Hand-over after my visit to a moulder of crates and car trim. His machines are of 600 to 800 t, and men lift the parts out by hand. He wants a three-axis take-out robot that stands on the fixed platen, reaches into the open mould, takes the moulding, carries it out sideways, tips it through 90 degrees and sets it down. We could sell 150 a year.

**Reach and load**
- Strokes: 2,300 mm sideways, 1,300 mm along the machine, 1,500 mm up and down.
- The gripper's mounting face must go from 200 mm above the platen's top to 1,100 mm below it.
- 20 kg with the gripper, centred up to 150 mm off that face.
- 15 s at most for the robot's whole cycle, day and night.

**Room**
- 3,900 mm across the machine, and 2,150 mm from the platen's top to the crane.
- 1,750 mm free behind the platen's middle line.
- Packers walk beside the machine, from 600 mm in front of that line. With the gripper drawn back, no part of the robot itself may stand over them.
- 550 kg at most on the platen.

**What it meets**
- The platen's top is 260 mm wide. It has M16 threads in two rows 204 mm apart, at 35 and 250 mm either side of the middle, and one more at each end on the centre line.
- His grippers have four M6 screws at 60 x 50 mm and a 6 mm dowel, 10 mm off centre along the 50 mm side. They need two vacuum lines, one air line and two switches.
- 220 V, with 2.5 kW of drive power, and air at 6 bar.
- Euromap 12 plug and a two-channel stop.
- If the power fails, the arm stays up and the part stays gripped.

**Cost**
Works cost of 9,000 euros or less. He has a dearer offer already, so this matters.

---

Heights are from the platen's top. x runs sideways and y to the rear, both from the pedestal's middle.

**1. Three load cases**
I estimate the arm at 36 kg, so 56 kg with payload. The crosswise beam with head and lift drive adds 53 kg (109 kg) and the carriage 42 kg (151 kg). The cases are:
- the carriage at the far end, x = 2,230
- the arm fully forward, with the wrist pivot at y = -1,741
- the lift at its peak force

**2. Reaching forward without standing over the walkway**
A fixed crosswise beam with a trolley would always reach about 1,740 mm forward, against 600 allowed. So the whole beam slides through the carriage and carries the arm on its nose. Drawn back, the robot ends 479 mm in front of the middle line. The price is a tail that reaches 1,557 mm behind it.

**3. 1,500 mm of lift under the crane**
The top guide block ends at 991 mm. A one-piece arm must still reach it when fully down, so it would stand at 991 + 1,500 = 2,491 mm when up. That is too high. Two stages of 750 mm each reach 1,917 mm.

A second motor for the inner stage would add about 6.8 kg with its reducer to the moving arm, and cost. Instead, a belt round rollers on the first stage ties the second stage to the head, so the second stage travels twice as far.

**4. A traverse beam that mustn't twist**
With the arm fully forward, arm, payload and crosswise beam twist the tube with 56 x 9.81 x 1.7 + 53 x 9.81 x 0.9 = 1,400 N m. A closed steel tube, 250 x 150 x 8, has J = 50 x 10^6 mm4. Over the 825 mm beyond the last bolt it turns 0.0003 rad, or 0.5 mm at the tool. An open section of the same wall would be hundreds of times softer.

Held only over the base, the tube would overhang 1,964 mm and sag 0.8 mm under 151 kg (I = 22.4 x 10^6 mm4). The pedestal therefore has an outrigger that bolts to the tube as far as x = 1,405.

With the carriage at the far end, this weight and that of the tube, its fittings and the outrigger tip the base lengthwise with about 5.5 kN m. Over 500 mm, that is 3.7 kN on each of three M16 screws. The arm, fully forward at the lift's peak, also tips it across. With all 109 kg taken at 1.8 m, and another 1,000 N at 1.7 m for the peak, that is 3.6 kN m, which adds 3.6 / 0.204 / 4 = 4.4 kN at a corner screw.

**5. Holding the sliding beam**
Four size 25 blocks hold it, in pairs 180 mm apart. Taking all 109 kg at 1.8 m gives 109 x 9.81 x 1.8 / 0.18 / 2 = 5.3 kN a block. The lift's peak adds about 5 kN. The blocks are rated 26.5 kN.

The beam is a 6063 extrusion, 120 x 140 and 1,750 long. Its rails are 1,612 long, which covers the stroke and the 264 mm over the blocks. Both arm stages are extrusions too, because steel of the same walls would nearly triple their weight.

**6. One belt drive for three axes**
A 25 mm ball screw, free over 2,500 mm, whirls near 500 rpm. With a 25 mm lead, 1.3 m/s needs 3,120. A toothed belt has no such limit, and one drive design for all axes serves the cost aim.

Each open belt is clamped at both ends. Two 80 mm idlers wrap it 247 degrees round a 24-tooth pulley, so about 16 teeth mesh.

| Axis | Motor and reducer | Force at rated torque | Load |
|---|---|---|---|
| Traverse | 750 W, 10:1 | 2.39 x 10 x 0.95 / 0.0306 = 740 N | 151 kg at 4.9 m/s2 |
| Crosswise | the same | 740 N | 109 kg at 6.8 m/s2 |
| Lift | 1 kW, 15:1 | about 1,480 N, listed as 1,460; peak held to 2,700 N | 900 N to hold |

The lift holds the first stage once and the second twice: (21 + 2 x 35.5) x 9.81 = 900 N, with a share of chain. At the motor that is 1.8 N m, and the brake holds 6. At the lift's rated force the belt loads the reducer's shaft with about 2,900 N, against 3,250 allowed. At the full peak near the top of travel, strand pulls of 3,400 and 700 N add up to about 3,700 N, and a clamp's eight teeth bear only 2,700 N. The controller must therefore hold the lift's upward pull to 1,700 N over the upper two fifths of the travel, which leaves strand pulls of about 2,640 and 940 N, and 3,130 N on the shaft. The lift's downward pull, and a pull toward the nearer end on the other two axes, it must hold to 1,000 N. With 1,350 N of pretension the short strand then bears 2,350 N at most, and the shaft again 3,130 N.

**7. Two rollers in a narrow gap**
The doubling belt bends backward, so a fine 5 mm pitch on 50 mm rollers suits the space between head and second stage. The axles stand 55.6 apart and the flanges are 54 across, which leaves 1.6 mm. The belt's clamps are only 11 thick to allow this. I estimate 1,190 N in the belt at the lift's peak, against 2,000 N for its cords. If the arm is driven down onto something, the full peak would put about 1,450 N on the belt's clamp, against 1,440 in steady use; the limit of 1,000 N leaves (1,000 + 21 x 9.81) / 2 = 600 N.

**8. Tipping the part with air**
At 90 degrees the load asks 20 x 9.81 x 0.174 = 34 N m. A flat cylinder of 3,110 mm2 at 0.6 MPa pushes 1,870 N on a 40 mm crank. That gives 41 N m at 0 and 65 N m at 90 degrees. With the part tipped, this holds up to 65 / (20 x 0.174) - 9.81 = 8.9 m/s2 upward; with it hanging, the rod takes a tenth off the piston's area and the load sits 15 mm behind the pivot, which leaves (37 - 3) / (20 x 0.174) = 9.8 m/s2 crosswise. The controller must therefore hold the gripper to 7.5 m/s2, upward and crosswise. A servo wrist would add a fourth drive for two positions. Two rollers in the fork's tracks take the links' side thrust.

**9. Cables, air and a safe stop**
Three drag chains serve the three servo axes. Leads climb a hollow post to valves and a board under the hood, and tubes run down inside the second stage. The cabinet hangs on the tube's near end.

A two-channel stop brakes the axes, then cuts their torque and sets the lift's brake after 0.5 s. Vacuum valves are open without current, and the gripper's valve stays as it was.

**10. Making 150 a year**
The cost aim rules out a cast pedestal with its pattern, and milling the tube's whole top.
- **Pedestal:** S235 plate, laser-cut and welded. The top flange is faced afterwards.
- **Traverse beam:** sawn S355 tube with welded pads 30 wide. Only the pads are milled for the rails.
- **Beam and stages:** three extrusion dies. Rail seats carry 0.5 mm for milling, and screw ports come with the section.
- **Carriage, head, drive plates, clamps, wrist:** milled 6061, but for the wrist's steel links; dowels locate the head, traverse drive and tool plate.
- **Idlers, rollers, pins, axles:** turned.
- **Cabinet, hood, guards:** laser-cut sheet, bent where needed. The cabinet is welded.
- **Bought:** rails, blocks, motors, reducers, pulleys, belts, chains, cylinder, valves, electrics.

**11. Assembly and service**
1. Weld and face the pedestal. Fit the beam's nut strips, weld and mill its pads, then fit the rails.
2. Bolt the beam down; hang tray and cabinet.
3. Build the carriage with blocks and two drives. Slide it on and fit its belt.
4. Slide in the crosswise beam and fit its belt.
5. Build the arm on the bench, with the doubling belt's clamps closed in the open. Put it on the nose's dowels and add the lift drive.
6. Add wrist, post, chains, wiring and hood.

Each drive belt is drawn up at one end, with 14 mm of travel. Jack screws tighten the doubling belt.

**12. Check against the brief**
- Strokes 2,300, 1,300 and 1,500 mm: met.
- Mounting face from 246 mm above to 1,254 mm below, against 200 and 1,100: met.
- 20 kg at 150 mm: met by calculation at rated forces. The full peaks overload the wrist and, toward the ends of travel, the reducers' shafts and the belt clamps, so the controller must hold them to the limits in parts 6 and 8, which aren't set in the model yet. These lie above the rated forces, but for the lift's downward pull: its 1,000 N are less than the rated 1,460, and the 900 N of weight help there; to be tested.
- 15 s cycle: about 11 s estimated; to be tested.
- Day and night: at 15 s that is 5,760 cycles a day. The life of blocks, belts, reducers and drag chains, and the motors' mean load, aren't shown; they have to be worked out before release.
- Across the machine: about 3,550 mm, from the stop button to the drag chain's bend at full travel, of 3,900; met.
- Height: 1,917 mm of 2,150; met.
- Rear: 1,557 mm of 1,750; met.
- Walkway: 479 mm of 600; met.
- Mass: specified at 470 kg, while my estimates add up to 491, of 550 allowed; met either way.
- Platen: base 250 wide on a top of 260, ten holes to the pattern; met.
- Gripper's screws, dowel, lines and switches: four M6 threads at 60 x 50 mm, a 6 mm dowel hole 10 mm off centre, two vacuum ports, one air port and a 4-pole socket for both switches; met.
- 2 x 750 + 1,000 = 2,500 W at 220 V, air at 6 bar: met.
- Euromap 12 plug: not in the model yet. The signals end at a round 32-pole socket, and a cable, 5 m long, from there to the standard's plug has to be added to the parts.
- Two-channel stop: provided; to be tested.
- Power failure: the brake has three times the torque needed; to be tested. Vacuum lasts only as long as the air supply, so in a long failure a part held by suction alone drops: missed as it stands. His grippers need a finger that a spring closes and the air line opens; its weight comes out of the 20 kg. Where it takes hold of each moulding, and how strong its spring is, have to be worked out with him.
- 9,000 euros: not costed, so not shown. Bought parts, machining and assembly have to be priced for 150 a year. The common drive, belts, welded pads and air wrist serve it.

One trade-off I accept: the rails are open, with wipers on the blocks alone.

One thing I don't accept: the buffers take a run-on at 0.2 m/s only. From working speed the drives must brake, and if one fails, the carriage meets its stop with 0.5 x 151 x 1.3^2 = 128 J. All three servo axes need shock absorbers and stops that hold at full speed, load and motor force; their size, and the length they take beyond the strokes, have to be worked out.

The model below still has the small buffers, and no spring-closed finger. I won't release it until the stops, the finger, the Euromap cable, the controller's limits, the life sums and the works cost are settled.

design.py (build123d, millimetres) builds the pieces and their assembly, and ends with product, the parts list, where each made piece names the folder of its shop programs. Its other words: bodies: what moves as one, the first standing still; joins: how the copies of a body hold; joints: a tree, each at 0 in the pose drawn; stops: copies that meet at the end of a range; loops: pins that close a linkage; couples: gears, screws, belts and cables; cables: drawn only; order: each copy with the way it comes from, and how far; show: about six seconds of the product at work; stands: false if it is held, hung or bolted down; mounted: what a wall, door or bench holds; edge: stands at a table's edge; yearly: how many are made in a year; spec: the ratings, loads, sizes and flows of such a product; drives: what moves each axis; tools: tool points with their payload. Part 1 of 5:

FILE: design.py
"""Three-axis take-out robot with a sliding crosswise beam and a telescopic arm, for moulding machines of 600 to 800 t.

x runs along the traverse beam, y along the crosswise beam toward the rear, z up from the platen."""

import math
from collections import defaultdict
from contextlib import contextmanager

from build123d import *


TRAVERSE, CROSS, LIFT, FLIP = (-70, 2230), (-880, 420), (-655, 95), (0, 90)
PAYLOAD = 20
# Each servo axis trips its limit switch 1 past its stroke, and then meets a buffer, which has 12 to give before any other piece is met.
# The buffers take a run-on at homing speed, 0.2 m/s; from working speed the drives brake the axes.
FLAG_L, FLAG_W, FLAG_H, SENSOR_H, SENSOR_GRIP = 32, 18, 8, 27, 20
FLAG_HOLES, SENSOR_HOLES, FLAG_PAST = [(-9, 0), (9, 0)], [(-10, 0), (10, 0)], FLAG_L / 2 + 1

# ---------------------------------------------------------------- standard parts; cap screws are 12.9, studs 8.8, and all screws and studs are set with medium thread lock
PITCH = {3: 0.5, 4: 0.7, 5: 0.8, 6: 1, 8: 1.25, 10: 1.5, 12: 1.75}
CLEAR = {3: 3.4, 4: 4.5, 5: 5.5, 6: 6.6, 8: 9, 10: 11, 12: 13.5}
CORE = {3: 2.5, 4: 3.3, 5: 4.2, 6: 5, 8: 6.8, 10: 8.5, 12: 10.2}
COUNTERBORE = {4: (8, 4.5), 5: (10, 5.5), 6: (11, 6.5), 8: (15, 8.5)}
CAP_HEAD = {3: (5.5, 2.5), 4: (7, 3), 5: (8.5, 4), 6: (10, 5), 8: (13, 6), 12: (18, 10)}  # ISO 4762: head, key
BUTTON_HEAD = {3: (5.7, 1.65, 2), 4: (7.6, 2.2, 2.5), 5: (9.5, 2.75, 3), 6: (10.5, 3.3, 4)}  # ISO 7380: head, height, key
NUT = {4: (7, 3.2), 6: (10, 5.2), 8: (13, 6.8), 10: (16, 5)}  # ISO 4032, M10 ISO 4035: flats, height
SUNK_HEAD, WASHER_T = 2.24, 1.6  # ISO 10642: head over thread; ISO 7089 M8
PRESS, SLIP = -0.02, 0.03  # reamed holes for ISO 2338 m6 dowels
RAIL_PITCH = 60
GUIDE = {  # profile rails and their blocks
    25: dict(w=23, h=22, waist=16.6, m=6, hole=7, head=11, sink=9, high=36, gap=5.5, wide=48, long=84, steel=58, holes=(35, 35), deep=8, pocket=96, kg_m=3.21, grams=420),
    20: dict(w=20, h=17.5, waist=14.6, m=5, hole=6, head=9.5, sink=8.5, high=30, gap=4.6, wide=44, long=77.5, steel=50.5, holes=(36, 32), deep=6, pocket=88, kg_m=2.21, grams=280),
    15: dict(w=15, h=15, waist=11, m=4, hole=4.5, head=7.5, sink=5.3, high=28, gap=4.3, wide=34, long=61.4, steel=39.4, holes=(26, 26), deep=5, pocket=70, kg_m=1.45, grams=165)}
SHOULDER_W, SHOULDER_H, SEAT_STOCK, BLOCK_SINK, POCKET_R = 4, 2.5, 0.5, 2, 5.5  # each rail and each block lies on a milled face and against a milled edge
ROLLER_BEARING = dict(bore=15, d=32, w=9, inner=20.4, spacer=19.8, rib=28)  # 6002
IDLER_BEARING = dict(bore=20, d=42, w=12, inner=27, spacer=25, rib=37)  # 6004
SHAFT_FIT, HOUSING_FIT = -0.01, -0.02  # the bearings' seats: g6 and N7

# ---------------------------------------------------------------- pedestal
BASE_L, BASE_W, BASE_T = 548, 250, 20
BASE_HOLES = [(x, y) for x in (-250, -35, 35, 250) for y in (-102, 102)] + [(-250, 0), (250, 0)]  # for M16 into the platen
SIDE_T, SIDE_GAP, WEB_T = 10, 140, 8
FLANGE_Z, FLANGE_T, FLANGE_X, FLANGE_W = 472, 10, (-270, 1422), 236
OUTRIGGER_ROOT, OUTRIGGER_TIP, EYE, EYE_D = 170, (1430, 384), (1378, 426), 64
WEB_X, MID_WEB, TIP_WEB = (-205, 207), (750, 205), (1280, 108)  # place and height of the webs
RIB_X, RIB_W, RIB_H, RIB_T = 142, 150, 28, 4
BOLT_X, BOLT_Y, STRIP_W, STRIP_T = [-245 + 275 * k for k in range(7)], 94, 25, 12
BEAM_BOLTS = [(x, y) for x in BOLT_X for y in (-BOLT_Y, BOLT_Y)]
STRIP_SCREW_X = (-200, 170)

# ---------------------------------------------------------------- traverse beam
BEAM_X, BEAM_L, BEAM_W, BEAM_H, BEAM_WALL, BEAM_R = -455, 3030, 250, 150, 8, 18
BEAM_Z = FLANGE_Z + FLANGE_T
BEAM_TOP = BEAM_Z + BEAM_H
TRAVERSE_RAIL_X, TRAVERSE_RAIL_L, TRAVERSE_RAIL_Y = 1072, 2820, 90
RAIL_PAD_L, RAIL_PAD_W, RAIL_PAD_T = 1440, 30, 4  # two lengths to a rail, each milled in one set-up after welding
RAIL_Z = BEAM_TOP + RAIL_PAD_T
CAP_T, CAP_GAP, CAP_TOP_X, CAP_FOOT_X, CAP_NOSE_X, CAP_NOSE_R, CAP_CHIN_R, CAP_TURN = 2, 0.5, 2533, 2470, 2588, 36, 18, 105
CAP_SCREWS = [(x, y) for x in (2495, 2555) for y in (-80, 80)]  # from below
TRAY_L, TRAY_Y, TRAY_Z, TRAY_W, TRAY_H, TRAY_T, TRAY_HOLES = 1426, 192, 422, 118, 22, 2, (60, 482, 1274)
TRAY_TAPER = (80, 10)
TRAY_X = (-280, -280 + TRAY_L)  # in two lengths
TRAY_BRACKET_X, TRAY_BRACKET_W, TRAY_BRACKET_T, TRAY_BRACKET_SCREWS = [x + a for x in TRAY_X for a in TRAY_HOLES], 50, 5, (520, 560)
TRAVERSE_BELT_Y, TRAVERSE_BELT_Z, TRAVERSE_CLAMP_X = -37, 649, (-357, 2419)
ANCHOR_L, ANCHOR_W, ANCHOR_H, ANCHOR_SCREWS, ANCHOR_GRIP, ANCHOR_BUFFER = 27, 48, 60, 15, 32, 48
REGULATOR_X, REGULATOR_Z, BEAM_EARTH = -370, 590, (-290, 520)
TRAVERSE_SENSOR, AREA_SENSOR, OUTSIDE = (65, 20), (65, 48), 900  # from 900 on, the arm is beside the moulding machine
TRAVERSE_FLAGS = [(TRAVERSE_SENSOR[0] + end + side * FLAG_PAST, TRAVERSE_SENSOR[1]) for end, side in zip(TRAVERSE, (-1, 1))]
CAM_L, CAM_W, CAM_SCREWS = 1370, 20, [25 + 330 * k for k in range(5)]

# ---------------------------------------------------------------- cabinet
CABINET_L, CABINET_W, CABINET_Z, CABINET_H, CABINET_T, WALL_T, CABINET_R = 370, 460, 322, 436, 2, 4, 20
CABINET_X = BEAM_X - CABINET_L / 2
WRAP_L, WRAP_X = CABINET_L - CABINET_T - WALL_T, CABINET_X + (CABINET_T - WALL_T) / 2
CABINET_BOLTS = [(y, z) for y in (-90, 90) for z in (-45, 45)]  # about the beam's middle
DOOR_X, DOOR_Z, DOOR_W, DOOR_H, DOORWAY = -640, 554, 356, 380, (-635, 338, 356)
HINGE_X, HINGE_Y, HINGE_Z, HINGE_SCREWS = -478, -210, (418, 690), (-15, 15)
LATCH_X, LATCH_CATCH, DOOR_EARTH, CABINET_EARTH = -776, 7, (-520, 396), (170, 450)
SOCKETS, MAINS_SOCKET, BLANK, ENTRY, ENTRY_SCREWS = [(-149, 400), (-149, 349)], (-102, 349), (3, 356), (-10, 460), (-46, 46)
PANEL_Y, PANEL_W, PANEL_H, PANEL_T = 209, 296, 346, 4
PANEL_POSTS = [(CABINET_X + x, DOOR_Z + z) for x in (-140, 140) for z in (-165, 165)]
UNITS = {  # width, height, depth, and the places on the panel
    "Servo drive": (55, 160, 150, [(-750, 630), (-688, 630), (-626, 630)]), "Motion controller": (42, 140, 110, [(-569, 630)]),
    "Power supply": (30, 140, 97, [(-524, 630)]), "Noise filter": (50, 70, 40, [(-648, 462)]),
    "Circuit breaker": (36, 80, 70, [(-599, 462)]), "Contactor": (45, 77, 85, [(-552, 462)]), "Safety relay": (22.5, 98, 120, [(-512, 462)])}
BOARD_L, BOARD_W, BOARD_T, BOARD_HOLES = 120, 90, 1.6, (110, 80)
RELAY_BOARD, EARTH_STUDS, FAN_AT, STOP_AT, RESET_AT = (-725, 462), [(x, 396) for x in range(-670, -549, 30)], (90, 670), (-150, 690), (-150, 630)
RELAY_PLUGS = {"supply": (-42, 33), "safety relay": (-27, 33), "brake": (-7, 33), "drives": (13, 33), "hood": (37, 33), "controller": (-25, -33), "Euromap 12": (20, -33)}
IO_SENSORS = ("traverse limit", "outside", "cross limit", "lift limit", "arm up", "vacuum 1", "vacuum 2", "wrist 0", "wrist 90")
IO_PLUGS = {"cabinet": (-35, 33), "valves": (-4, 33), "beacon": (19, 33), "tool": (36, 33)} | {name: (11.25 * (k - 4), -31) for k, name in enumerate(IO_SENSORS)}

# ---------------------------------------------------------------- belt drive, alike on the three axes
BELT_W, BELT_PITCH, BELT_BACK, BELT_LAND, TOOTH = 30, 8, 1.55, 0.69, [(-2.5, 0), (-1.3, 3.2), (1.3, 3.2), (2.5, 0)]  # HTD 8M
# The teeth in mesh and in each clamp bear 2700 N, the cords 4750 N: a pretension of 1350 N leaves the cords 3400 N at the lift's peak.
PULLEY_TEETH, BELT_PLANE, IDLER_SPREAD, IDLER_SET = 24, 20, 48, 58
PULLEY_R = PULLEY_TEETH * BELT_PITCH / (2 * math.pi)
IDLER_D, IDLER_W, IDLER_LIP = 80, 32, 2  # the least that high-flex cords take on an 8M belt's back
IDLER_R = IDLER_D / 2 + BELT_BACK
IDLERS = [(side * IDLER_SPREAD, -IDLER_SET) for side in (-1, 1)]
BELT_LINE = IDLER_SET + IDLER_R
DRIVE_T, PILOT_D, PILOT_L, REDUCER_W, REDUCER_L, SHAFT_D, SHAFT_L = 15, 80, 10, 90, 99, 22, 48
MOTOR_W, MOTOR_L, BRAKE_MOTOR_L = 80, 108, 158
REDUCER_HOLES, FLANGE_HOLES = ([(pcd / 2 * math.cos(math.radians(a)), pcd / 2 * math.sin(math.radians(a))) for a in (45, 135, 225, 315)] for pcd in (100, 90))
DRIVE_HALF, DRIVE_TOP, DRIVE_FOOT, GUARD_SCREWS = 71, 49, -81, (-55, 55)
CLAMP_TEETH, CLAMP_L, CLAMP_W, CLAMP_LAND, CLAMP_T = 8, 66, 52, 16, 18
GRIP_X, CHEEK_END, BOSS_X, BOSS_H, STUD_DEPTH, STUD_THREAD = -CLAMP_L / 2, 24, (32, 49), 24, 11, 13.5  # a drive belt's clamp, from the middle of its teeth
CLAMP_GAP = (0, 14)  # one end is screwed to its anchor, and the other can be drawn up by more than a tooth and the pretension's stretch
ONE_STUD, TWO_STUDS = [(0, 0)], [(-12, 0), (12, 0)]  # one where the clamp's back lies on its beam, which keeps it from turning
CHANNEL_W, GAP_W, GAP_DEPTH = BELT_W + 0.2, 5.2, 3.4
CLAMP_HOLES, CLOSING_HOLES, GRIP_HOLES = ([(x, y) for x in xs for y in (-21, 21)] for xs in ((-23, 1), (-11, 23), (-24, -8, 8)))
CLAMP_BACK = BELT_LAND + CLAMP_LAND  # from the pitch line

# ---------------------------------------------------------------- carriage
CARRIAGE_Z, CARRIAGE_T, CARRIAGE_X, CARRIAGE_Y = RAIL_Z + GUIDE[25]["high"] - BLOCK_SINK, 20, (-281, 225), (-118, 212)
DECK = CARRIAGE_Z + CARRIAGE_T
TONGUE_X, TONGUE_W, CARRIAGE_BORES = -310, 40, (11, 8.5)  # the tongue meets the near buffer
TRAVERSE_BLOCKS = [(x, y) for x in (-168, 0, 168) for y in (-TRAVERSE_RAIL_Y, TRAVERSE_RAIL_Y)]
CROSS_RAIL_X = 35
CROSS_BLOCKS = [(x, y) for x in (-CROSS_RAIL_X, CROSS_RAIL_X) for y in (-40, 140)]
TRAVERSE_DRIVE_X, TRAVERSE_DRIVE_FEET, TRAVERSE_DRIVE_DOWELS, DRIVE_LEDGE = -170, 86, 99, 16
STRIKERS, STRIKER_H, STRIKER_SCREWS = (-64, 164), 27, (-10, 10)
CROSS_BELT_X, LEG_H, LEG_T, LEG_X, LEG_Y, LEG_SCREWS = 77, 67, 15, (160, 222), (-93.5, 50.5), (170, 200)
CROSS_DRIVE = (CROSS_BELT_X + BELT_LINE, -22)
COVER_T, COVER_X, COVER_H, COVER_SCREWS = 1.5, 146, 88, (12, 60)
POST, POST_W, POST_WALL, POST_KINK, POST_LEAN, POST_SLOT = (170, 155), 70, 4, 875, 26, (798, 100, 32)
FOOT_T, FOOT_SCREWS, POST_CAP_T = 10, [(x, y) for x in (-2, 33) for y in (-46, 46)], 8
HOOD, HOOD_L, HOOD_W, HOOD_Z, HOOD_H, HOOD_T, HOOD_BEVEL, HOOD_SLOPE = (69, 51), 250, 338, 1023, 150, 1.5, 25, 50
FLOOR_T, HOOD_SCREW_Y, HOOD_SCREW_Z, BEACON = 4, 118, 12, (66, 60)
POST_TOP = (POST[0] - (HOOD_Z - POST_CAP_T - POST_KINK) * math.tan(math.radians(POST_LEAN)), POST[1])
POST_CAP_SCREWS = [(x, y) for x in (-40, 40) for y in (-45, 45)]
IO_BOARD, VALVES, FLOOR_EARTH, POST_WINDOW = (120, -58), (122, 35), (160, 85), (64, 60, 6)  # under the hood
SWITCH_X, SWITCH_SCREWS, SWITCH_TILT, SWITCH_T, EJECTOR_Z = (115, 150), (125, 168), 45, 3, 800
CROSS_SENSOR, POST_EARTH_Z = (0, 50), 730
HANGER_X, HANGER_T, HANGER_SCREWS = (197, 262), 10, [(205, 160), (205, 183)]

# ---------------------------------------------------------------- crosswise beam and head
CROSS_Y, CROSS_L, CROSS_W, CROSS_H = -623, 1750, 120, 140
CROSS_RAIL_Z, CROSS_SEAT = DECK - BLOCK_SINK + GUIDE[25]["high"], 3
CROSS_Z = CROSS_RAIL_Z + CROSS_SEAT
CROSS_TOP = CROSS_Z + CROSS_H
CROSS_PORTS, NOSE_DOWELS, DOWEL_BOSS = [(x, z) for x in (-51, 51) for z in (-61, 61)], [(0, -61), (0, 61)], 9
CROSS_RAIL_Y, CROSS_RAIL_L, CROSS_CLAMP_Y = 280, 1612, (-556, 980)
CROSS_BELT_Z = DECK + LEG_H - BELT_PLANE
CROSS_ANCHOR_T, CROSS_ANCHOR_LEG, CROSS_ANCHOR_Z, CROSS_ANCHOR_SCREWS = 2 * CROSS_BELT_X - CROSS_W, 17, 778, (-2, -34)
CROSS_ANCHOR_DOWEL = (CROSS_ANCHOR_LEG / 2, 14)  # in the leg, over the belt's line: it takes the belt's pull into the beam
CROSS_SIDE_HOLE, CROSS_SPARE_SCREWS = (951, 777), [(1105, 756), (1105, 778)]
CROSS_STOPS, CROSS_EARTH_Y = (-545, 1105), -480
CROSS_FLAGS = [CROSS_SENSOR[1] - end - side * FLAG_PAST for end, side in zip(CROSS, (-1, 1))]
NOSE_T, NOSE_Z, NOSE_W = 20, (690, 902), 124
HEAD_T, HEAD_Z, HEAD_W = 25, (604, 990), 132
HEAD_BACK = CROSS_Y - NOSE_T
HEAD_FACE = HEAD_BACK - HEAD_T
HEAD_SCREWS = [(x, z) for x in (-54, 54) for z in (705, 886)]
HEAD_BLOCKS_Z, REAR_CLAMP_Z, HEAD_BORES = (640, 796, 952), (714, 874), (10, 8)
LIFT_BELT_X, LIFT_DRIVE_SCREWS = -86, [(x, z) for x in (-43, -8) for z in (916, 978)]
LIFT_DRIVE = (LIFT_BELT_X - BELT_LINE, 930)
CHAIN_PLATE_SCREWS, CHAIN_PLATE_T, CHAIN_PLATE_OFF = [(-43, 640), (-43, 672)], 5, 10
LIFT_SENSOR_X, LIFT_SENSOR_Y, LIFT_SENSOR_Z, ARM_UP = -103, (-716, -740), 722, 90  # the limit switch, and the one that reads the arm as up
LIFT_FLAGS = [(LIFT_SENSOR_Y[0], LIFT_SENSOR_Z - end - side * FLAG_PAST) for end, side in zip(LIFT, (-1, 1))] + [(LIFT_SENSOR_Y[1], LIFT_SENSOR_Z - ARM_UP)]

# ---------------------------------------------------------------- telescopic arm
STAGE_D, FIRST_W, FIRST_Z, FIRST_L, SECOND_W, SECOND_Z, SECOND_L = 60, 130, 469, 1280, 106, 306, 1316
FIRST_RAIL_X, SECOND_RAIL_X, ARM_RAIL_L, SECOND_RAIL_Z, ARM_SEAT = 43, 35, 1260, 990, 2
PAD_T, PAD_L, PAD_BLOCKS, PAD_SCREWS = 10, 416, (42, 206, 370), [(-38, 124), (38, 124), (-38, 288), (38, 288), (0, 42), (0, 370)]
FIRST_Y = HEAD_FACE + BLOCK_SINK - GUIDE[20]["high"] - ARM_SEAT - STAGE_D / 2
PAD_FACE = FIRST_Y - STAGE_D / 2 - PAD_T
SECOND_Y = PAD_FACE + BLOCK_SINK - GUIDE[15]["high"] - ARM_SEAT - STAGE_D / 2
FIRST_PORTS, SECOND_PORTS = ([(x * (w / 2 - 7), y) for x in (-1, 1) for y in (-23, 23)] for w in (FIRST_W, SECOND_W))
STRAND_PITCH, STRAND_BACK, STRAND_LAND, STRAND_TOOTH = 5, 0.93, 0.57, [(-1.5, 0), (-0.8, 2.1), (0.8, 2.1), (1.5, 0)]  # the doubling belt is HTD 5M
STRAND_TEETH, STRAND_CLAMP_LAND, STRAND_CLAMP_T, STRAND_GAP_W, STRAND_GAP_DEPTH = 13, 9.7, 11, 3.2, 2.3  # its clamps are flat, to leave the rollers their room
STRAND_OFF = STRAND_CLAMP_LAND + STRAND_LAND
STRAND_Y = (SECOND_Y + STAGE_D / 2 + STRAND_OFF, HEAD_FACE - STRAND_OFF)  # pitch lines of the doubling belt
ROLLER_D, ROLLER_FLANGE_D, ROLLER_FLANGE_T = 50, 54, 1.5  # behind the cheeks; the least that high-flex cords take on a 5M belt's back
ROLLER_R = ROLLER_D / 2 + STRAND_BACK
ROLLER_Y = (STRAND_Y[0] + ROLLER_R, STRAND_Y[1] - ROLLER_R)
CHEEK_Y, CHEEK_X, CHEEK_T, CHEEK_L, CHEEK_H, AXLE_Z, AXLE_SLIDE = sum(ROLLER_Y) / 2, 24, 10, 88, 50, 30, 4
END_T, FRONT_CLAMP_Z, ARM_BUFFER = 12, 1601, (45, -656)
LOW_STOP, LOW_STOP_L = (-ARM_BUFFER[0], ARM_BUFFER[1]), 80  # the buffer that ends the way down stands on a post
ENTRY_Z, EXIT_Z, EXIT_PLATE = (1540, 1572), (360, 409), (378, 118, 40)
BRACKET_Z, BRACKET_H, BRACKET_W, BRACKET_SCREWS = 1360, 242, 140, (1425, 1470, 1515)

# ---------------------------------------------------------------- wrist
WRIST_FLANGE_T, WRIST_W, WRIST_D, BARREL_L, FORK_CHEEK, FORK_BRIDGE = 20, 80, 62, 120, 14, 15
BARREL_Z = SECOND_Z - WRIST_FLANGE_T - BARREL_L
PIVOT = (SECOND_Y - 35, 80)
CRANK, LINK_L, LINK_T, LUG_W, KNUCKLE_W, KNUCKLE_FOOT = 40, 30, 5, 12, 45.6, 14
PISTON, PIVOT_D, LINK_PIN_D, PIN_FIT = (71, 52), 12, 8, -0.025  # the pins are f7
GUIDE_ROLLER_D, GUIDE_ROLLER_L, TRACK_W, TRACK_X, TRACK_END, TRACK_R = 14, 20, 14.1, 31.5, 63, 12.5  # the rod's eye runs on two rollers in the fork
CRANK_OFF = CRANK * math.cos(math.radians(45))
CRANK_PIN = (PIVOT[0] + CRANK_OFF, PIVOT[1] + CRANK_OFF)
ROD_PIN = (SECOND_Y, CRANK_PIN[1] + math.sqrt(LINK_L ** 2 - (SECOND_Y - CRANK_PIN[0]) ** 2))
BARREL_BOLTS, PLUG_Y, PLUG_Z = [(x, y) for x in (-33, 33) for y in (-24, 24)], -16, (177, 153)
TOOL_T, TOOL_Y, TOOL_DOWELS, STOP_SCREW_Z = 10, (-30, 68), (16, 34), 27
TOOL_FRONT_SCREWS, TOOL_REAR_SCREWS = ([(x, y) for x in (-15, 15)] for y in (0, 33))  # the front pair, under the pivot, holds the plate against the stop screws
AIR_BLOCK, AIR_PORT_X = (SECOND_Y, 235), 22

# ---------------------------------------------------------------- drag chains
CHAIN_H, CHAIN_W, CHAIN_WALL, CHAIN_PITCH, COLLAR_L, COLLAR_SCREWS = 36, 79, 2.8, 44, 24, 44
TRAVERSE_BEND, TRAVERSE_BEND_R = (1450, TRAY_Y, TRAY_Z + TRAY_T + CHAIN_H / 2 + 100), 100
CROSS_BEND, CROSS_BEND_R = (0, 737, CROSS_TOP + CHAIN_H / 2 + 80), 80
LIFT_BEND, LIFT_BEND_R = (-144, HEAD_BACK + CHAIN_PLATE_OFF - CHAIN_H / 2 - 85, 465), 85
TRAVERSE_COLLARS, CROSS_COLLARS, LIFT_COLLARS = (190, 235), (-516, 185), (660, 1516)  # where each chain begins and ends

UP, DOWN, RIGHT, LEFT, REAR, FRONT = (0, 0, 1), (0, 0, -1), (1, 0, 0), (-1, 0, 0), (0, 1, 0), (0, -1, 0)
ON, UNDER = (Align.CENTER, Align.CENTER, Align.MIN), (Align.CENTER, Align.CENTER, Align.MAX)


# ================================================================ features
class Work:
    """The machined holes and the bends of the piece in hand, as its programs need them."""
    holes, folds, drilling = [], [], True


def facing(at, z, x=None):
    """A place at a point, with its z and x along the directions given."""
    return Location(Plane(origin=at, z_dir=z, x_dir=x or (REAR if abs(z[0]) > 0.9 else RIGHT)))


def top(z):
    return Pos(0, 0, z)


def grid(dx, dy, at=(0, 0), turned=False):
    dx, dy = (dy, dx) if turned else (dx, dy)
    return [(at[0] + i * dx / 2, at[1] + j * dy / 2) for i in (-1, 1) for j in (-1, 1)]


def on(face, points):
    return [face * Pos(*p) for p in points]


def at_points(points, z):
    return [facing(p, z) for p in points]


def sink(places, d, depth):
    if Work.drilling:
        with Locations(*places):
            Cylinder(d / 2, depth, align=UNDER, mode=Mode.SUBTRACT)


def drill(places, d, depth, counterbore=None, ream=False):
    """Through holes, against each place's z."""
    sink(places, d, depth)
    if counterbore:
        sink(places, *counterbore)
    Work.holes += [dict(place=p, d=d, depth=depth, through=True, counterbore=counterbore, ream=ream) for p in places]


def countersink(places, m, depth):
    head = SUNK_HEAD * m
    sink(places, CLEAR[m], depth)
    if Work.drilling:
        with Locations(*places):
            Cone(m / 2, head / 2, (head - m) / 2, align=UNDER, mode=Mode.SUBTRACT)
    Work.holes += [dict(place=p, d=CLEAR[m], depth=depth, through=True, countersink=head) for p in places]


def dowel_holes(places, d, depth):
    """Blind and reamed."""
    sink(places, d, depth)
    Work.holes += [dict(place=p, d=d, depth=depth, through=False, ream=True) for p in places]


def tap(places, m, depth, through=True, cored=False, deep=None):
    """Tapped holes; a blind one is drilled three pitches deeper at least."""
    deep = depth if through or cored else deep or depth + 3 * PITCH[m]
    sink(places, m, depth)
    if deep > depth:
        sink(places, CORE[m], deep)
    Work.holes += [dict(place=p, d=CORE[m], depth=deep, through=through, tap=m, thread=depth, cored=cored) for p in places]


def outline(*corners):
    """A face through corners (x, y) or (x, y, radius)."""
    points = [c[:2] for c in corners]
    clockwise = sum(a[0] * b[1] - b[0] * a[1] for a, b in zip(points, points[1:] + points[:1])) < 0
    with BuildSketch() as face:
        Polygon(*(points[::-1] if clockwise else points), align=None)
        for x, y, radius in (c for c in corners if len(c) == 3):
            fillet(face.vertices().sort_by_distance((x, y, 0))[0], radius)
    return face.sketch


def span(x0, x1, y0, y1, r=None):
    return outline(*[(x, y, r) if r else (x, y) for x, y in ((x0, y0), (x1, y0), (x1, y1), (x0, y1))])


def fold(face, at, heading, width, angle, t, r):
    """Bends the sheet on a face at the edge through a point. Gives the flange's face, with x along the bend and y away from it."""
    edge = Pos(*at) * Rot(0, 0, heading - 90)
    centre = t + r if angle > 0 else -r
    with BuildSketch(Plane(face * edge * Rot(90, 0, 0))) as section:
        Rectangle(width, t, align=(Align.CENTER, Align.MIN))
    revolve(section.sketch, Axis((0, 0, centre), RIGHT if angle > 0 else LEFT).located(face * edge), abs(angle))
    flange = face * edge * top(centre) * Rot(angle, 0, 0) * top(-centre)
    Work.folds.append(dict(face=face, edge=edge, flange=flange, width=width, angle=angle, t=t, r=r))
    return flange


def lip(face, at, heading, width, length, angle, t, r):
    """A plain flange."""
    flange = fold(face, at, heading, width, angle, t, r)
    with Locations(flange):
        Box(width, length, t, align=(Align.CENTER, Align.MIN, Align.MIN))
    return flange


def rail_holes(length):
    count = (length - 16) // RAIL_PITCH + 1
    return [(k - (count - 1) / 2) * RAIL_PITCH for k in range(count)]


def rail_seat(size, x, proud, datum, stock=0):
    """A strip on y = 0 for a rail at x, with a shoulder on one side; stock is what the mill takes off both."""
    half = GUIDE[size]["w"] / 2
    free, edge, back = x - datum * (half + 0.5), x + datum * (half - stock), x + datum * (half + SHOULDER_W)
    return outline((free, 0), (free, proud + stock), (edge, proud + stock), (edge, proud + SHOULDER_H), (back, proud + SHOULDER_H), (back, 0))


def block_pocket(size, along, across, spare=1):
    """For a block that runs along y. It lies against the outer wall, or against the inner one if spare is negative."""
    g, side = GUIDE[size], math.copysign(1, spare * across)
    return span(across + side * g["wide"] / 2, across - side * (g["wide"] / 2 + abs(spare)), along - g["pocket"] / 2, along + g["pocket"] / 2, POCKET_R)


def threads(places, m, depth, male=False, pitch=None):
    """The threads of a bought piece."""
    return [{"male": male, "d": m, "pitch": pitch or PITCH[m], "from": list(p.position), "to": list((p * top(-depth)).position)} for p in places]


# ================================================================ pedestal: one weldment, MIG fillets
def make_base_plate():
    with BuildPart() as plate:
        with BuildSketch():
            RectangleRounded(BASE_L, BASE_W, 3)
            with Locations(*BASE_HOLES):
                Circle(9, mode=Mode.SUBTRACT)
        extrude(amount=BASE_T)
    return plate.part


def make_pedestal_side():
    heel = BASE_L / 2 - 8
    with BuildPart() as side:
        with BuildSketch():
            add(outline((-heel, BASE_T), (heel, BASE_T), (heel, OUTRIGGER_ROOT, 95), (*OUTRIGGER_TIP, 52), (OUTRIGGER_TIP[0], FLANGE_Z),
                        (-heel, FLANGE_Z), (-heel, 365, 60), (-216, 280, 120)))
            with Locations(EYE):  # lifting eye
                Circle(EYE_D / 2, mode=Mode.SUBTRACT)
        extrude(amount=SIDE_T)
    return side.part


def make_web(height=FLANGE_Z - BASE_T):
    with BuildPart() as web:
        with BuildSketch():
            Rectangle(SIDE_GAP, height, align=(Align.CENTER, Align.MAX))
            chamfer(vertices(), 8)  # the corners vent the box
        extrude(amount=WEB_T)
    return web.part


def make_mid_web():
    return make_web(MID_WEB[1])


def make_tip_web():
    return make_web(TIP_WEB[1])


def make_rib():
    r, length = 6, FLANGE_Z - BASE_T
    half = RIB_W / 2 - r - RIB_T
    with BuildPart() as rib:
        Box(2 * half, length, RIB_T, align=ON)
        for side in (1, -1):
            lip(Pos(), (side * half, 0), 90 - 90 * side, length, RIB_H - r - RIB_T, 90, RIB_T, r)
    return rib.part


def make_top_flange():  # faced after welding
    with BuildPart() as flange:
        with BuildSketch():
            add(span(*FLANGE_X, -FLANGE_W / 2, FLANGE_W / 2, 3))
            with Locations(*BEAM_BOLTS):
                Circle(CLEAR[12] / 2, mode=Mode.SUBTRACT)
            with Locations((0, 0), (480, 0), (1015, 0)):  # windows for the torch
                RectangleRounded(340, 100, 30, mode=Mode.SUBTRACT)
        extrude(amount=FLANGE_T)
    return flange.part


# ================================================================ traverse beam
ANCHOR_X = [x + side * (BOSS_X[1] + gap + ANCHOR_L / 2) for x, gap, side in zip(TRAVERSE_CLAMP_X, CLAMP_GAP, (-1, 1))]
RAIL_PAD_X = [TRAVERSE_RAIL_X + TRAVERSE_RAIL_L / 2 - (k + 0.5) * RAIL_PAD_L for k in range(2)]
STRIP_SCREWS, CAM_AT = [(x, y) for x in STRIP_SCREW_X for y in (-BOLT_Y, BOLT_Y)], (AREA_SENSOR[0] + OUTSIDE, AREA_SENSOR[1])
REGULATOR_HOLES = [(-30, 0), (30, 0)]


def make_traverse_beam():
    upper, under, back = top(BEAM_H / 2) * Pos(-BEAM_X, 0), -BEAM_H / 2, BEAM_W / 2
    middle = BEAM_Z + BEAM_H / 2
    with BuildPart() as beam:
        with BuildSketch(Plane.YZ):
            RectangleRounded(BEAM_W, BEAM_H, BEAM_R)
            RectangleRounded(BEAM_W - 2 * BEAM_WALL, BEAM_H - 2 * BEAM_WALL, BEAM_R - BEAM_WALL, mode=Mode.SUBTRACT)
        extrude(amount=BEAM_L)
        tap(on(upper, [(TRAVERSE_RAIL_X + x, y) for x in rail_holes(TRAVERSE_RAIL_L) for y in (-TRAVERSE_RAIL_Y, TRAVERSE_RAIL_Y)]), 6, BEAM_WALL)
        tap(on(upper, [(x, TRAVERSE_BELT_Y + y) for x in ANCHOR_X for y in (-ANCHOR_SCREWS, ANCHOR_SCREWS)]), 8, BEAM_WALL)
        tap(on(upper, [(x + a, y) for x, y in TRAVERSE_FLAGS for a, _ in FLAG_HOLES] + [(CAM_AT[0] + x, CAM_AT[1]) for x in CAM_SCREWS]), 4, BEAM_WALL)
        tap([facing((BEAM_EARTH[0] - BEAM_X, back, BEAM_EARTH[1] - middle), REAR)], 4, BEAM_WALL)
        countersink(at_points([(x - BEAM_X, y, under) for x, y in STRIP_SCREWS], DOWN), 6, BEAM_WALL)
        drill(at_points([(x - BEAM_X, y, under) for x, y in BEAM_BOLTS], DOWN), CLEAR[12], BEAM_WALL)
        tap(at_points([(x - BEAM_X, y, under) for x, y in CAP_SCREWS], DOWN), 5, BEAM_WALL)
        tap(at_points([(x - BEAM_X, back, z - middle) for x in TRAY_BRACKET_X for z in TRAY_BRACKET_SCREWS], REAR), 6, BEAM_WALL)
        tap(at_points([(REGULATOR_X + x - BEAM_X, back, REGULATOR_Z - middle) for x, _ in REGULATOR_HOLES], REAR), 5, BEAM_WALL)
    return beam.part


def make_rail_pad():
    """Lies along x, with its rail on y = 0 and its shoulder at +y."""
    edge = GUIDE[25]["w"] / 2
    with BuildPart() as pad:
        extrude(span(-RAIL_PAD_L / 2, RAIL_PAD_L / 2, edge + SHOULDER_W - RAIL_PAD_W, edge + SHOULDER_W), RAIL_PAD_T)
        extrude(span(-RAIL_PAD_L / 2, RAIL_PAD_L / 2, edge, edge + SHOULDER_W), RAIL_PAD_T + SHOULDER_H)
        drill(on(top(RAIL_PAD_T), [(x, 0) for x in rail_holes(RAIL_PAD_L)]), CLEAR[6], RAIL_PAD_T)
    return pad.part


def make_cam_strip():  # holds the area switch on while the arm is beside the moulding machine
    with BuildPart() as strip:
        Box(CAM_L, CAM_W, FLAG_H, align=(Align.MIN, Align.CENTER, Align.CENTER))
        countersink(on(top(FLAG_H / 2), [(x, 0) for x in CAM_SCREWS]), 4, FLAG_H)
    return strip.part


STRIP_L = BOLT_X[-1] - BOLT_X[0] + 2 * STRIP_W


def make_nut_strip():  # is screwed into the tube and takes the pedestal's bolts
    with BuildPart() as strip:
        Box(STRIP_L, STRIP_W, STRIP_T, align=(Align.MIN, Align.CENTER, Align.CENTER))
        tap(on(top(STRIP_T / 2), [(x - BOLT_X[0] + STRIP_W, 0) for x in BOLT_X]), 12, STRIP_T)
        tap(on(top(STRIP_T / 2), [(x - BOLT_X[0] + STRIP_W, 0) for x in STRIP_SCREW_X]), 6, STRIP_T)
    return strip.part


def make_beam_end_plate():  # welded into the tube to carry the cabinet
    with BuildPart() as plate:
        with BuildSketch():
            RectangleRounded(BEAM_W - 2 * BEAM_WALL - 0.2, BEAM_H - 2 * BEAM_WALL - 0.2, BEAM_R - BEAM_WALL + 1)
            SlotOverall(130, 70, mode=Mode.SUBTRACT)
        extrude(amount=10)
        tap(on(top(10), CABINET_BOLTS), 8, 10)
    return plate.part


CAP_H, CAP_INNER_W = BEAM_H + CAP_GAP + 2 * CAP_T, BEAM_W + 2 * CAP_GAP
CAP_FRONT = (CAP_H - CAP_NOSE_R * (1 - math.cos(math.radians(CAP_TURN))) - CAP_CHIN_R * (1 + math.cos(math.radians(CAP_TURN)))) / math.sin(math.radians(CAP_TURN))
CAP_CHIN_X = (CAP_NOSE_R - CAP_CHIN_R) * math.sin(math.radians(CAP_TURN)) + CAP_FRONT * math.cos(math.radians(CAP_TURN))  # from the nose's start


def make_cap_wrap():
    """Top, nose and underside of the end cap; the origin is on the outside, where the nose begins."""
    with BuildPart() as wrap:
        Box(CAP_NOSE_X - CAP_TOP_X, CAP_INNER_W, CAP_T, align=(Align.MAX, Align.CENTER, Align.MIN))
        front = lip(Pos(), (0, 0), 0, CAP_INNER_W, CAP_FRONT, CAP_TURN, CAP_T, CAP_NOSE_R - CAP_T)
        under = lip(front, (0, CAP_FRONT), 90, CAP_INNER_W, CAP_NOSE_X + CAP_CHIN_X - CAP_FOOT_X, 180 - CAP_TURN, CAP_T, CAP_CHIN_R - CAP_T)
        with BuildSketch(Plane(under)):
            with Locations(*[(y, CAP_NOSE_X + CAP_CHIN_X - x) for x, y in CAP_SCREWS]):
                Circle(CLEAR[5] / 2)
        extrude(amount=CAP_T, mode=Mode.SUBTRACT)
    return wrap.part


def make_cap_cheek():
    brow, chin = CAP_NOSE_R * math.tan(math.radians(CAP_TURN / 2)), CAP_CHIN_X + CAP_CHIN_R / math.tan(math.radians(CAP_TURN / 2))
    start, foot = (CAP_TOP_X - CAP_NOSE_X, 0), (CAP_FOOT_X - CAP_NOSE_X, -CAP_H)
    with BuildPart() as cheek:
        with BuildSketch():
            add(outline(start, (brow, 0, CAP_NOSE_R), (chin, -CAP_H, CAP_CHIN_R), foot))
            with BuildLine():  # the hollow rear edge
                RadiusArc(start, foot, 330)
                Line(foot, start)
            make_face(mode=Mode.SUBTRACT)
        extrude(amount=CAP_T)
    return cheek.part


def make_chain_tray():
    half = TRAY_W / 2 - 2 * TRAY_T
    with BuildPart() as tray:
        with BuildSketch():
            Rectangle(TRAY_L, 2 * half, align=(Align.MIN, Align.CENTER))
            with Locations(*[(x, y) for x in TRAY_HOLES for y in (-COLLAR_SCREWS, COLLAR_SCREWS)]):
                Circle(CLEAR[4] / 2, mode=Mode.SUBTRACT)
        extrude(amount=TRAY_T)
        for side in (1, -1):
            wall, end, high = fold(Pos(), (TRAY_L / 2, side * half), 90 * side, TRAY_L, 90, TRAY_T, TRAY_T), side * TRAY_L / 2, TRAY_H - 2 * TRAY_T
            with BuildSketch(Plane(wall)):
                add(outline((-end, 0), (end, 0), (end, high - TRAY_TAPER[1]), (end - side * TRAY_TAPER[0], high), (-end, high)))
            extrude(amount=TRAY_T)
    return tray.part


def make_tray_bracket():
    t, reach = TRAY_BRACKET_T, TRAY_Y - BEAM_W / 2
    with BuildPart() as bracket:
        extrude(span(-TRAY_BRACKET_W / 2, TRAY_BRACKET_W / 2, 2 * t - reach, TRAY_W / 2 - 4), t)
        upright = fold(Pos(), (0, 2 * t - reach), -90, TRAY_BRACKET_W, 90, t, t)
        with BuildSketch(Plane(upright)):
            Rectangle(TRAY_BRACKET_W, TRAY_BRACKET_SCREWS[1] + 15 - TRAY_Z - t, align=(Align.CENTER, Align.MIN))
            with Locations(*[(0, z - TRAY_Z - t) for z in TRAY_BRACKET_SCREWS]):
                Circle(CLEAR[6] / 2, mode=Mode.SUBTRACT)
        extrude(amount=t)
        tap(on(top(t), [(0, -COLLAR_SCREWS), (0, COLLAR_SCREWS)]), 4, t)
    return bracket.part


def make_traverse_anchor():
    """Takes the belt's pull and carries the buffer; +x is away from the carriage."""
    half = ANCHOR_L / 2
    with BuildPart() as anchor:
        with BuildSketch(Plane.YZ):
            add(outline((-ANCHOR_W / 2, 0), (ANCHOR_W / 2, 0), (ANCHOR_W / 2, ANCHOR_H - 14, 4), (ANCHOR_W / 2 - 14, ANCHOR_H, 4), (-ANCHOR_W / 2, ANCHOR_H, 3)))
        extrude(amount=half, both=True)
        tap([facing((-half, 0, ANCHOR_BUFFER), LEFT)], 6, 12, through=False)
        drill([facing((-half, 0, TRAVERSE_BELT_Z - BEAM_TOP), LEFT)], CLEAR[8], ANCHOR_L)
        drill(on(top(ANCHOR_H), [(0, -ANCHOR_SCREWS), (0, ANCHOR_SCREWS)]), CLEAR[8], ANCHOR_H, (COUNTERBORE[8][0], ANCHOR_H - ANCHOR_GRIP))
    return anchor.part


def make_sensor_flag():  # steel target of a travel switch
    with BuildPart() as flag:
        extrude(span(-FLAG_L / 2, FLAG_L / 2, -FLAG_W / 2, FLAG_W / 2, 2), FLAG_H)
        drill(on(top(FLAG_H), FLAG_HOLES), CLEAR[4], FLAG_H, COUNTERBORE[4])
    return flag.part


# ================================================================ cabinet: welded at its corners
def cabinet_section():
    half = CABINET_W / 2
    return outline((-half, 0, CABINET_R), (half, 0, CABINET_R), (half, CABINET_H), (-half, CABINET_H))


def make_cabinet_wrap():
    """Front, floor and back."""
    t, length, half = CABINET_T, WRAP_L, CABINET_W / 2 - CABINET_R
    foot = CABINET_Z + CABINET_R
    with BuildPart() as wrap:
        Box(length, 2 * half, t, align=ON)
        front = fold(Pos(), (0, -half), -90, length, 90, t, CABINET_R - t)
        with BuildSketch(Plane(front)):
            Rectangle(length, CABINET_H - CABINET_R, align=(Align.CENTER, Align.MIN))
            with Locations((WRAP_X - DOORWAY[0], DOOR_Z - foot)):
                RectangleRounded(*DOORWAY[1:], 6, mode=Mode.SUBTRACT)
        extrude(amount=t)
        back = fold(Pos(), (0, half), 90, length, 90, t, CABINET_R - t)
        with BuildSketch(Plane(back)):
            Rectangle(length, CABINET_H - CABINET_R, align=(Align.CENTER, Align.MIN))
            with Locations(*[(x - WRAP_X, z - foot) for x, z in PANEL_POSTS]):
                Circle(CLEAR[4] / 2, mode=Mode.SUBTRACT)
        extrude(amount=t)
    return wrap.part


def make_cabinet_wall():
    """The side on the beam, with the sockets."""
    with BuildPart() as wall:
        with BuildSketch():
            add(cabinet_section())
            with Locations((0, -CABINET_Z)):
                with Locations(BLANK):  # a knock-out on four tabs
                    Circle(22, mode=Mode.SUBTRACT)
                    Circle(18.8)
                    for turn in (45, -45):
                        Rectangle(45, 3, rotation=turn)
                with Locations(*SOCKETS):
                    Circle(15.25, mode=Mode.SUBTRACT)
                with Locations(MAINS_SOCKET):
                    Circle(10.25, mode=Mode.SUBTRACT)
                with Locations(ENTRY):
                    RectangleRounded(76, 18, 4, mode=Mode.SUBTRACT)
                with Locations(*[(y, BEAM_Z + BEAM_H / 2 + z) for y, z in CABINET_BOLTS]):
                    Circle(CLEAR[8] / 2, mode=Mode.SUBTRACT)
        extrude(amount=WALL_T)
        tap(on(top(WALL_T), [(ENTRY[0] + y, ENTRY[1] - CABINET_Z) for y in ENTRY_SCREWS] + [(HINGE_Y, z + dz - CABINET_Z) for z in HINGE_Z for dz in HINGE_SCREWS]), 4, WALL_T)
    return wall.part


FAN_HOLES = grid(71.5, 71.5)


def make_cabinet_end():  # with the fan's grille, the air inlet and the stop and reset buttons
    with BuildPart() as wall:
        with BuildSketch():
            add(cabinet_section())
            with Locations((0, -CABINET_Z)):
                with Locations(*[(FAN_AT[0], FAN_AT[1] + 9 * k) for k in range(-3, 4)]):
                    SlotOverall(60, 5, mode=Mode.SUBTRACT)
                with Locations(*[(y, 370 + 10 * k) for k in range(6) for y in (-100, 0, 100)]):
                    SlotOverall(80, 4, mode=Mode.SUBTRACT)
                with Locations(STOP_AT, RESET_AT):
                    Circle(11.15, mode=Mode.SUBTRACT)
                with Locations(CABINET_EARTH, *[(FAN_AT[0] + y, FAN_AT[1] + z) for y, z in FAN_HOLES]):
                    Circle(CLEAR[4] / 2, mode=Mode.SUBTRACT)
        extrude(amount=CABINET_T)
    return wall.part


def make_cabinet_roof():
    with BuildPart() as roof:
        Box(CABINET_L, CABINET_W, CABINET_T, align=ON)
    return roof.part


def make_door():
    with BuildPart() as door:
        with BuildSketch():
            RectangleRounded(DOOR_W, DOOR_H, 6)
            with Locations((-DOOR_X, -DOOR_Z)):
                with Locations(DOOR_EARTH, *[(HINGE_X, z + dz) for z in HINGE_Z for dz in HINGE_SCREWS]):
                    Circle(CLEAR[4] / 2, mode=Mode.SUBTRACT)
                with Locations((LATCH_X, DOOR_Z)):
                    Circle(11.15, mode=Mode.SUBTRACT)
        extrude(amount=CABINET_T)
    return door.part


def ears(name):
    return [(0, side * (UNITS[name][1] / 2 + 6)) for side in (-1, 1)]


def make_panel():
    face = top(PANEL_T) * Pos(-CABINET_X, -DOOR_Z)
    with BuildPart() as panel:
        with BuildSketch():
            RectangleRounded(PANEL_W, PANEL_H, 3)
            with Locations(*[(x - CABINET_X, z - DOOR_Z) for x, z in PANEL_POSTS]):
                Circle(CLEAR[4] / 2, mode=Mode.SUBTRACT)
        extrude(amount=PANEL_T)
        tap(on(face, [(x, z + dz) for name, unit in UNITS.items() for x, z in unit[3] for _, dz in ears(name)] + EARTH_STUDS), 4, PANEL_T)
        tap(on(face, grid(*BOARD_HOLES, RELAY_BOARD, turned=True)), 3, PANEL_T)
    return panel.part


def make_board():  # relay board and input and output board, bare
    with BuildPart() as board:
        with BuildSketch():
            Rectangle(BOARD_L, BOARD_W)
            with GridLocations(*BOARD_HOLES, 2, 2):
                Circle(1.6, mode=Mode.SUBTRACT)
        extrude(amount=BOARD_T)
    return board.part


def make_relay_board():
    return make_board()


def make_io_board():
    return make_board()


# ================================================================ belt drive
# A drive's own frame: the origin on the plate's pulley side, z toward the pulley, the belt along x at y = -BELT_LINE.
PIN_SINK, PIN_D, PIN_FOOT_D, PIN_FOOT_Z, PIN_L, PIN_THREAD, GROOVE_D, GROOVE_W = 2, 36, 35.9, 3, 38, 20, 19, 1.3
PIN_SHOULDER = BELT_PLANE - IDLER_W / 2 + IDLER_LIP
CLIP_Z = PIN_SHOULDER + IDLER_W - 2 * IDLER_LIP + 0.05
TRAVERSE_PULLEY_Z = TRAVERSE_BELT_Z + BELT_LINE
TRAVERSE_FRAME = facing((TRAVERSE_DRIVE_X, TRAVERSE_BELT_Y + BELT_PLANE, TRAVERSE_PULLEY_Z), FRONT, RIGHT)
CROSS_FRAME = facing((*CROSS_DRIVE, DECK + LEG_H), DOWN, REAR)
LIFT_FRAME = facing((LIFT_DRIVE[0], HEAD_BACK, LIFT_DRIVE[1]), FRONT, UP)


GUARD_HOLES, GUARD_Z, GUARD_Y = at_points([(x, DRIVE_TOP, -DRIVE_T / 2) for x in GUARD_SCREWS], REAR), 43, -55


def drive_seats():
    """The reducer's pilot and screws, and the seats of the two idler pins."""
    Cylinder(PILOT_D / 2, DRIVE_T, align=UNDER, mode=Mode.SUBTRACT)
    with Locations(*IDLERS):
        Cylinder(PIN_D / 2, PIN_SINK, align=UNDER, mode=Mode.SUBTRACT)
    drill(on(Pos(), REDUCER_HOLES), CLEAR[6], DRIVE_T, COUNTERBORE[6])
    drill(on(top(-PIN_SINK), IDLERS), CLEAR[12], DRIVE_T - PIN_SINK)

def make_traverse_drive_plate():  # stands on the carriage, its tongue in the window
    sole, a, foot = DECK - TRAVERSE_PULLEY_Z, DRIVE_HALF, TRAVERSE_DRIVE_DOWELS + 7
    with BuildPart() as plate:
        half = [(a, DRIVE_FOOT, 8), (a, sole, 5.5), (foot, sole), (foot, sole + DRIVE_LEDGE, 2), (a, sole + DRIVE_LEDGE, 5.5), (a, DRIVE_TOP, 3)]
        extrude(outline(*half, *[(-x, *rest) for x, *rest in half[::-1]]), -DRIVE_T)
        drive_seats()
        drill(at_points([(x, sole + DRIVE_LEDGE, -DRIVE_T / 2) for x in (-TRAVERSE_DRIVE_FEET, TRAVERSE_DRIVE_FEET)], REAR), CLEAR[8], DRIVE_LEDGE)
        drill(at_points([(x, sole + DRIVE_LEDGE, -DRIVE_T / 2) for x in (-TRAVERSE_DRIVE_DOWELS, TRAVERSE_DRIVE_DOWELS)], REAR), 6 + SLIP, DRIVE_LEDGE, ream=True)
        tap(GUARD_HOLES, 4, 9, through=False)
    return plate.part


def make_cross_drive_plate():
    x0, x1 = LEG_Y[0] - LEG_T / 2 - CROSS_DRIVE[1], LEG_Y[1] + LEG_T / 2 - CROSS_DRIVE[1]
    y0, y1 = COVER_X - CROSS_DRIVE[0], LEG_X[1] - CROSS_DRIVE[0]
    with BuildPart() as plate:
        extrude(outline((x0, y1), (x0, y0, 5), (-DRIVE_HALF, DRIVE_FOOT, 10), (DRIVE_HALF, DRIVE_FOOT, 10), (x1, y0, 5), (x1, y1)), -DRIVE_T)
        drive_seats()
        drill(at_points([(y - CROSS_DRIVE[1], x - CROSS_DRIVE[0], -DRIVE_T) for x in LEG_SCREWS for y in LEG_Y], DOWN), CLEAR[6], DRIVE_T, COUNTERBORE[6])
    return plate.part


def make_lift_drive_plate():
    a, low, high, end = DRIVE_HALF, NOSE_Z[1] + 2 - LIFT_DRIVE[1], HEAD_Z[1] - LIFT_DRIVE[1], LIFT_DRIVE[0] - LIFT_DRIVE_SCREWS[-1][0] - 11
    with BuildPart() as plate:
        extrude(outline((-a, DRIVE_TOP, 3), (a, DRIVE_TOP, 3), (a, DRIVE_FOOT, 10), (high, -90, 10), (high, end, 5), (low, end, 5), (low, -100, 10), (-a, DRIVE_FOOT, 10)), -DRIVE_T)
        drive_seats()
        tap(GUARD_HOLES, 4, 9, through=False)
        drill(on(Pos(), [(z - LIFT_DRIVE[1], LIFT_DRIVE[0] - x) for x, z in LIFT_DRIVE_SCREWS]), CLEAR[8], DRIVE_T)
    return plate.part


def make_pulley_guard():  # over the traverse and the lift pulley; the origin is on its inside, over the pulley's middle
    t = r = COVER_T
    half, high = IDLER_SPREAD + IDLER_D / 2 + 3 - r, DRIVE_TOP - r
    with BuildPart() as guard:
        extrude(span(-half, half, GUARD_Y, high - 1), t)
        extrude(span(1 - half, half - 1, GUARD_Y, high), t)
        for side in (1, -1):
            lip(Pos(), (side * half, (GUARD_Y + high - 1) / 2), 90 - 90 * side, high - 1 - GUARD_Y, GUARD_Z - r - 0.5, -90, t, r)
        roof = fold(Pos(), (0, high), 90, 2 * half - 2, -90, t, r)
        with BuildSketch(Plane(roof)):
            Rectangle(2 * half - 2, GUARD_Z + DRIVE_T - r, align=(Align.CENTER, Align.MIN))
            with Locations(*[(x, GUARD_Z + DRIVE_T / 2 - r) for x in GUARD_SCREWS]):
                Circle(CLEAR[4] / 2, mode=Mode.SUBTRACT)
        extrude(amount=t)
    return guard.part


def make_idler_pin():  # seats for two 6004 bearings and a DIN 471 circlip
    r, foot, collar, groove = (IDLER_BEARING["bore"] + SHAFT_FIT) / 2, PIN_FOOT_D / 2, IDLER_BEARING["spacer"] / 2, GROOVE_D / 2
    with BuildPart() as pin:
        with BuildSketch(Plane.XZ):
            add(outline((0, -PIN_SINK), (foot - 0.5, -PIN_SINK), (foot, 0.5 - PIN_SINK), (foot, PIN_FOOT_Z), (collar, PIN_FOOT_Z), (collar, PIN_SHOULDER), (r, PIN_SHOULDER),
                        (r, CLIP_Z), (groove, CLIP_Z), (groove, CLIP_Z + GROOVE_W), (r, CLIP_Z + GROOVE_W), (r, PIN_L - 0.6), (r - 0.6, PIN_L), (0, PIN_L)))
        revolve(axis=Axis.Z)
        tap([facing((0, 0, -PIN_SINK), DOWN)], 12, PIN_THREAD, through=False)
    return pin.part


def wheel(bearing, *rim):
    """A roller for a belt's back, held by its rib between two bearings; rim: its corners from one end to the tread."""
    bore, seat, end = (bearing["d"] + HOUSING_FIT) / 2, IDLER_LIP + bearing["w"], rim[0][1]
    with BuildPart() as part:
        with BuildSketch(Plane.XZ):
            half = [(bearing["rib"] / 2, seat), (bore, seat), (bore, end + 0.5), (bore + 0.5, end), *rim]
            add(outline(*half, *[(x, IDLER_W - z) for x, z in half[::-1]]))
        revolve(axis=Axis.Z)
    return part.part


def make_idler():
    return wheel(IDLER_BEARING, (IDLER_D / 2 - 0.5, 0), (IDLER_D / 2, 0.5))


def make_roller():  # its flanges track the doubling belt
    return wheel(ROLLER_BEARING, (ROLLER_FLANGE_D / 2, -ROLLER_FLANGE_T), (ROLLER_FLANGE_D / 2, 0), (ROLLER_D / 2, 0))


def ring(outside, inside, length):
    with BuildPart() as part:
        Cylinder(outside / 2, length, align=ON)
        Cylinder(inside / 2, length, align=ON, mode=Mode.SUBTRACT)
    return part.part


def spacer(bearing, length=None):
    return ring(bearing["spacer"], bearing["bore"] + 0.25, length or IDLER_W - 2 * (IDLER_LIP + bearing["w"]))


def make_bearing_spacer():  # between a roller's inner rings
    return spacer(ROLLER_BEARING)


def make_idler_spacer():
    return spacer(IDLER_BEARING)


def tooth_gaps(pitch, teeth, width, face, floor, middle=0):
    """For an HTD belt, across its channel."""
    with BuildSketch(Plane.XY.offset(face)) as gaps:
        with Locations((middle, 0)), GridLocations(pitch, 0, teeth, 1):
            SlotOverall(CHANNEL_W + width, width, rotation=90)
    extrude(gaps.sketch, floor - face, mode=Mode.SUBTRACT)


def clamp_cheeks(x0, x1):
    return [span(x0, x1, side * CHANNEL_W / 2, side * CLAMP_W / 2) for side in (-1, 1)]


STUD_SEAT = facing((BOSS_X[1], 0, CLAMP_BACK), RIGHT)


def make_belt_clamp():
    """Holds the end of a drive belt; its studs lie on the belt's pitch line, so that the pull doesn't bend it."""
    with BuildPart() as clamp:
        extrude(span(GRIP_X, BOSS_X[1], -CLAMP_W / 2, CLAMP_W / 2), CLAMP_LAND)
        extrude(span(*BOSS_X, -CLAMP_W / 2, CLAMP_W / 2), BOSS_H)
        chamfer(clamp.edges().filter_by(Axis.Z).group_by(Axis.X)[-1], 5)
        for cheek in clamp_cheeks(GRIP_X, CHEEK_END):
            extrude(cheek, CLAMP_T)
        tooth_gaps(BELT_PITCH, CLAMP_TEETH, GAP_W, CLAMP_T, CLAMP_LAND - GAP_DEPTH)
        tap(on(top(CLAMP_T), GRIP_HOLES), 5, 11, through=False)
        tap(on(STUD_SEAT, ONE_STUD + TWO_STUDS), 8, STUD_THREAD, through=False, deep=15.5)
    return clamp.part


def strand_grip(at):
    """Its cap is screwed on from the clamp's back, in the open; the clamp is then screwed to what carries it."""
    for cheek in clamp_cheeks(-CLAMP_L / 2, CLAMP_L / 2):
        extrude(at * cheek, STRAND_CLAMP_T)
    tooth_gaps(STRAND_PITCH, STRAND_TEETH, STRAND_GAP_W, STRAND_CLAMP_T, STRAND_CLAMP_LAND - STRAND_GAP_DEPTH, at.position.X)
    drill([at * facing((*p, 0), DOWN) for p in CLOSING_HOLES], CLEAR[4], STRAND_CLAMP_T, COUNTERBORE[4])
    tap(on(at * top(STRAND_CLAMP_T), CLAMP_HOLES), 5, STRAND_CLAMP_T)


def make_strand_clamp():  # holds the doubling belt on the second stage, over whose top its end stands
    with BuildPart() as clamp:
        Box(CLAMP_L, CLAMP_W, STRAND_CLAMP_LAND, align=ON)
        strand_grip(Pos())
    return clamp.part


HEAD_CLAMP_Z, HEAD_CLAMP_WAIST = sum(REAR_CLAMP_Z) / 2, 36
HEAD_GRIPS = [z - HEAD_CLAMP_Z for z in REAR_CLAMP_Z]
GRIPS = [Pos(x, 0) * Rot(0, 0, turn) for x, turn in zip(HEAD_GRIPS, (0, 180))]


def make_head_clamp():  # holds both ends of the doubling belt on the head; its waist lies between the guide blocks
    end, neck = HEAD_GRIPS[1] + CLAMP_L / 2, HEAD_GRIPS[1] - CLAMP_L / 2
    half = [(end, CLAMP_W / 2), (neck, CLAMP_W / 2), (neck, HEAD_CLAMP_WAIST / 2, 6.5), (-neck, HEAD_CLAMP_WAIST / 2, 6.5), (-neck, CLAMP_W / 2), (-end, CLAMP_W / 2)]
    with BuildPart() as clamp:
        extrude(outline(*half, *[(x, -y, *r) for x, y, *r in half[::-1]]), STRAND_CLAMP_LAND)
        for at in GRIPS:
            strand_grip(at)
    return clamp.part


def make_clamp_cap():
    with BuildPart() as cap:
        with BuildSketch():
            add(span(GRIP_X, BOSS_X[0] - 1, -CLAMP_W / 2 - 1, CLAMP_W / 2 + 1, 2))
            with Locations(*GRIP_HOLES):
                Circle(CLEAR[5] / 2, mode=Mode.SUBTRACT)
        extrude(amount=3)
    return cap.part
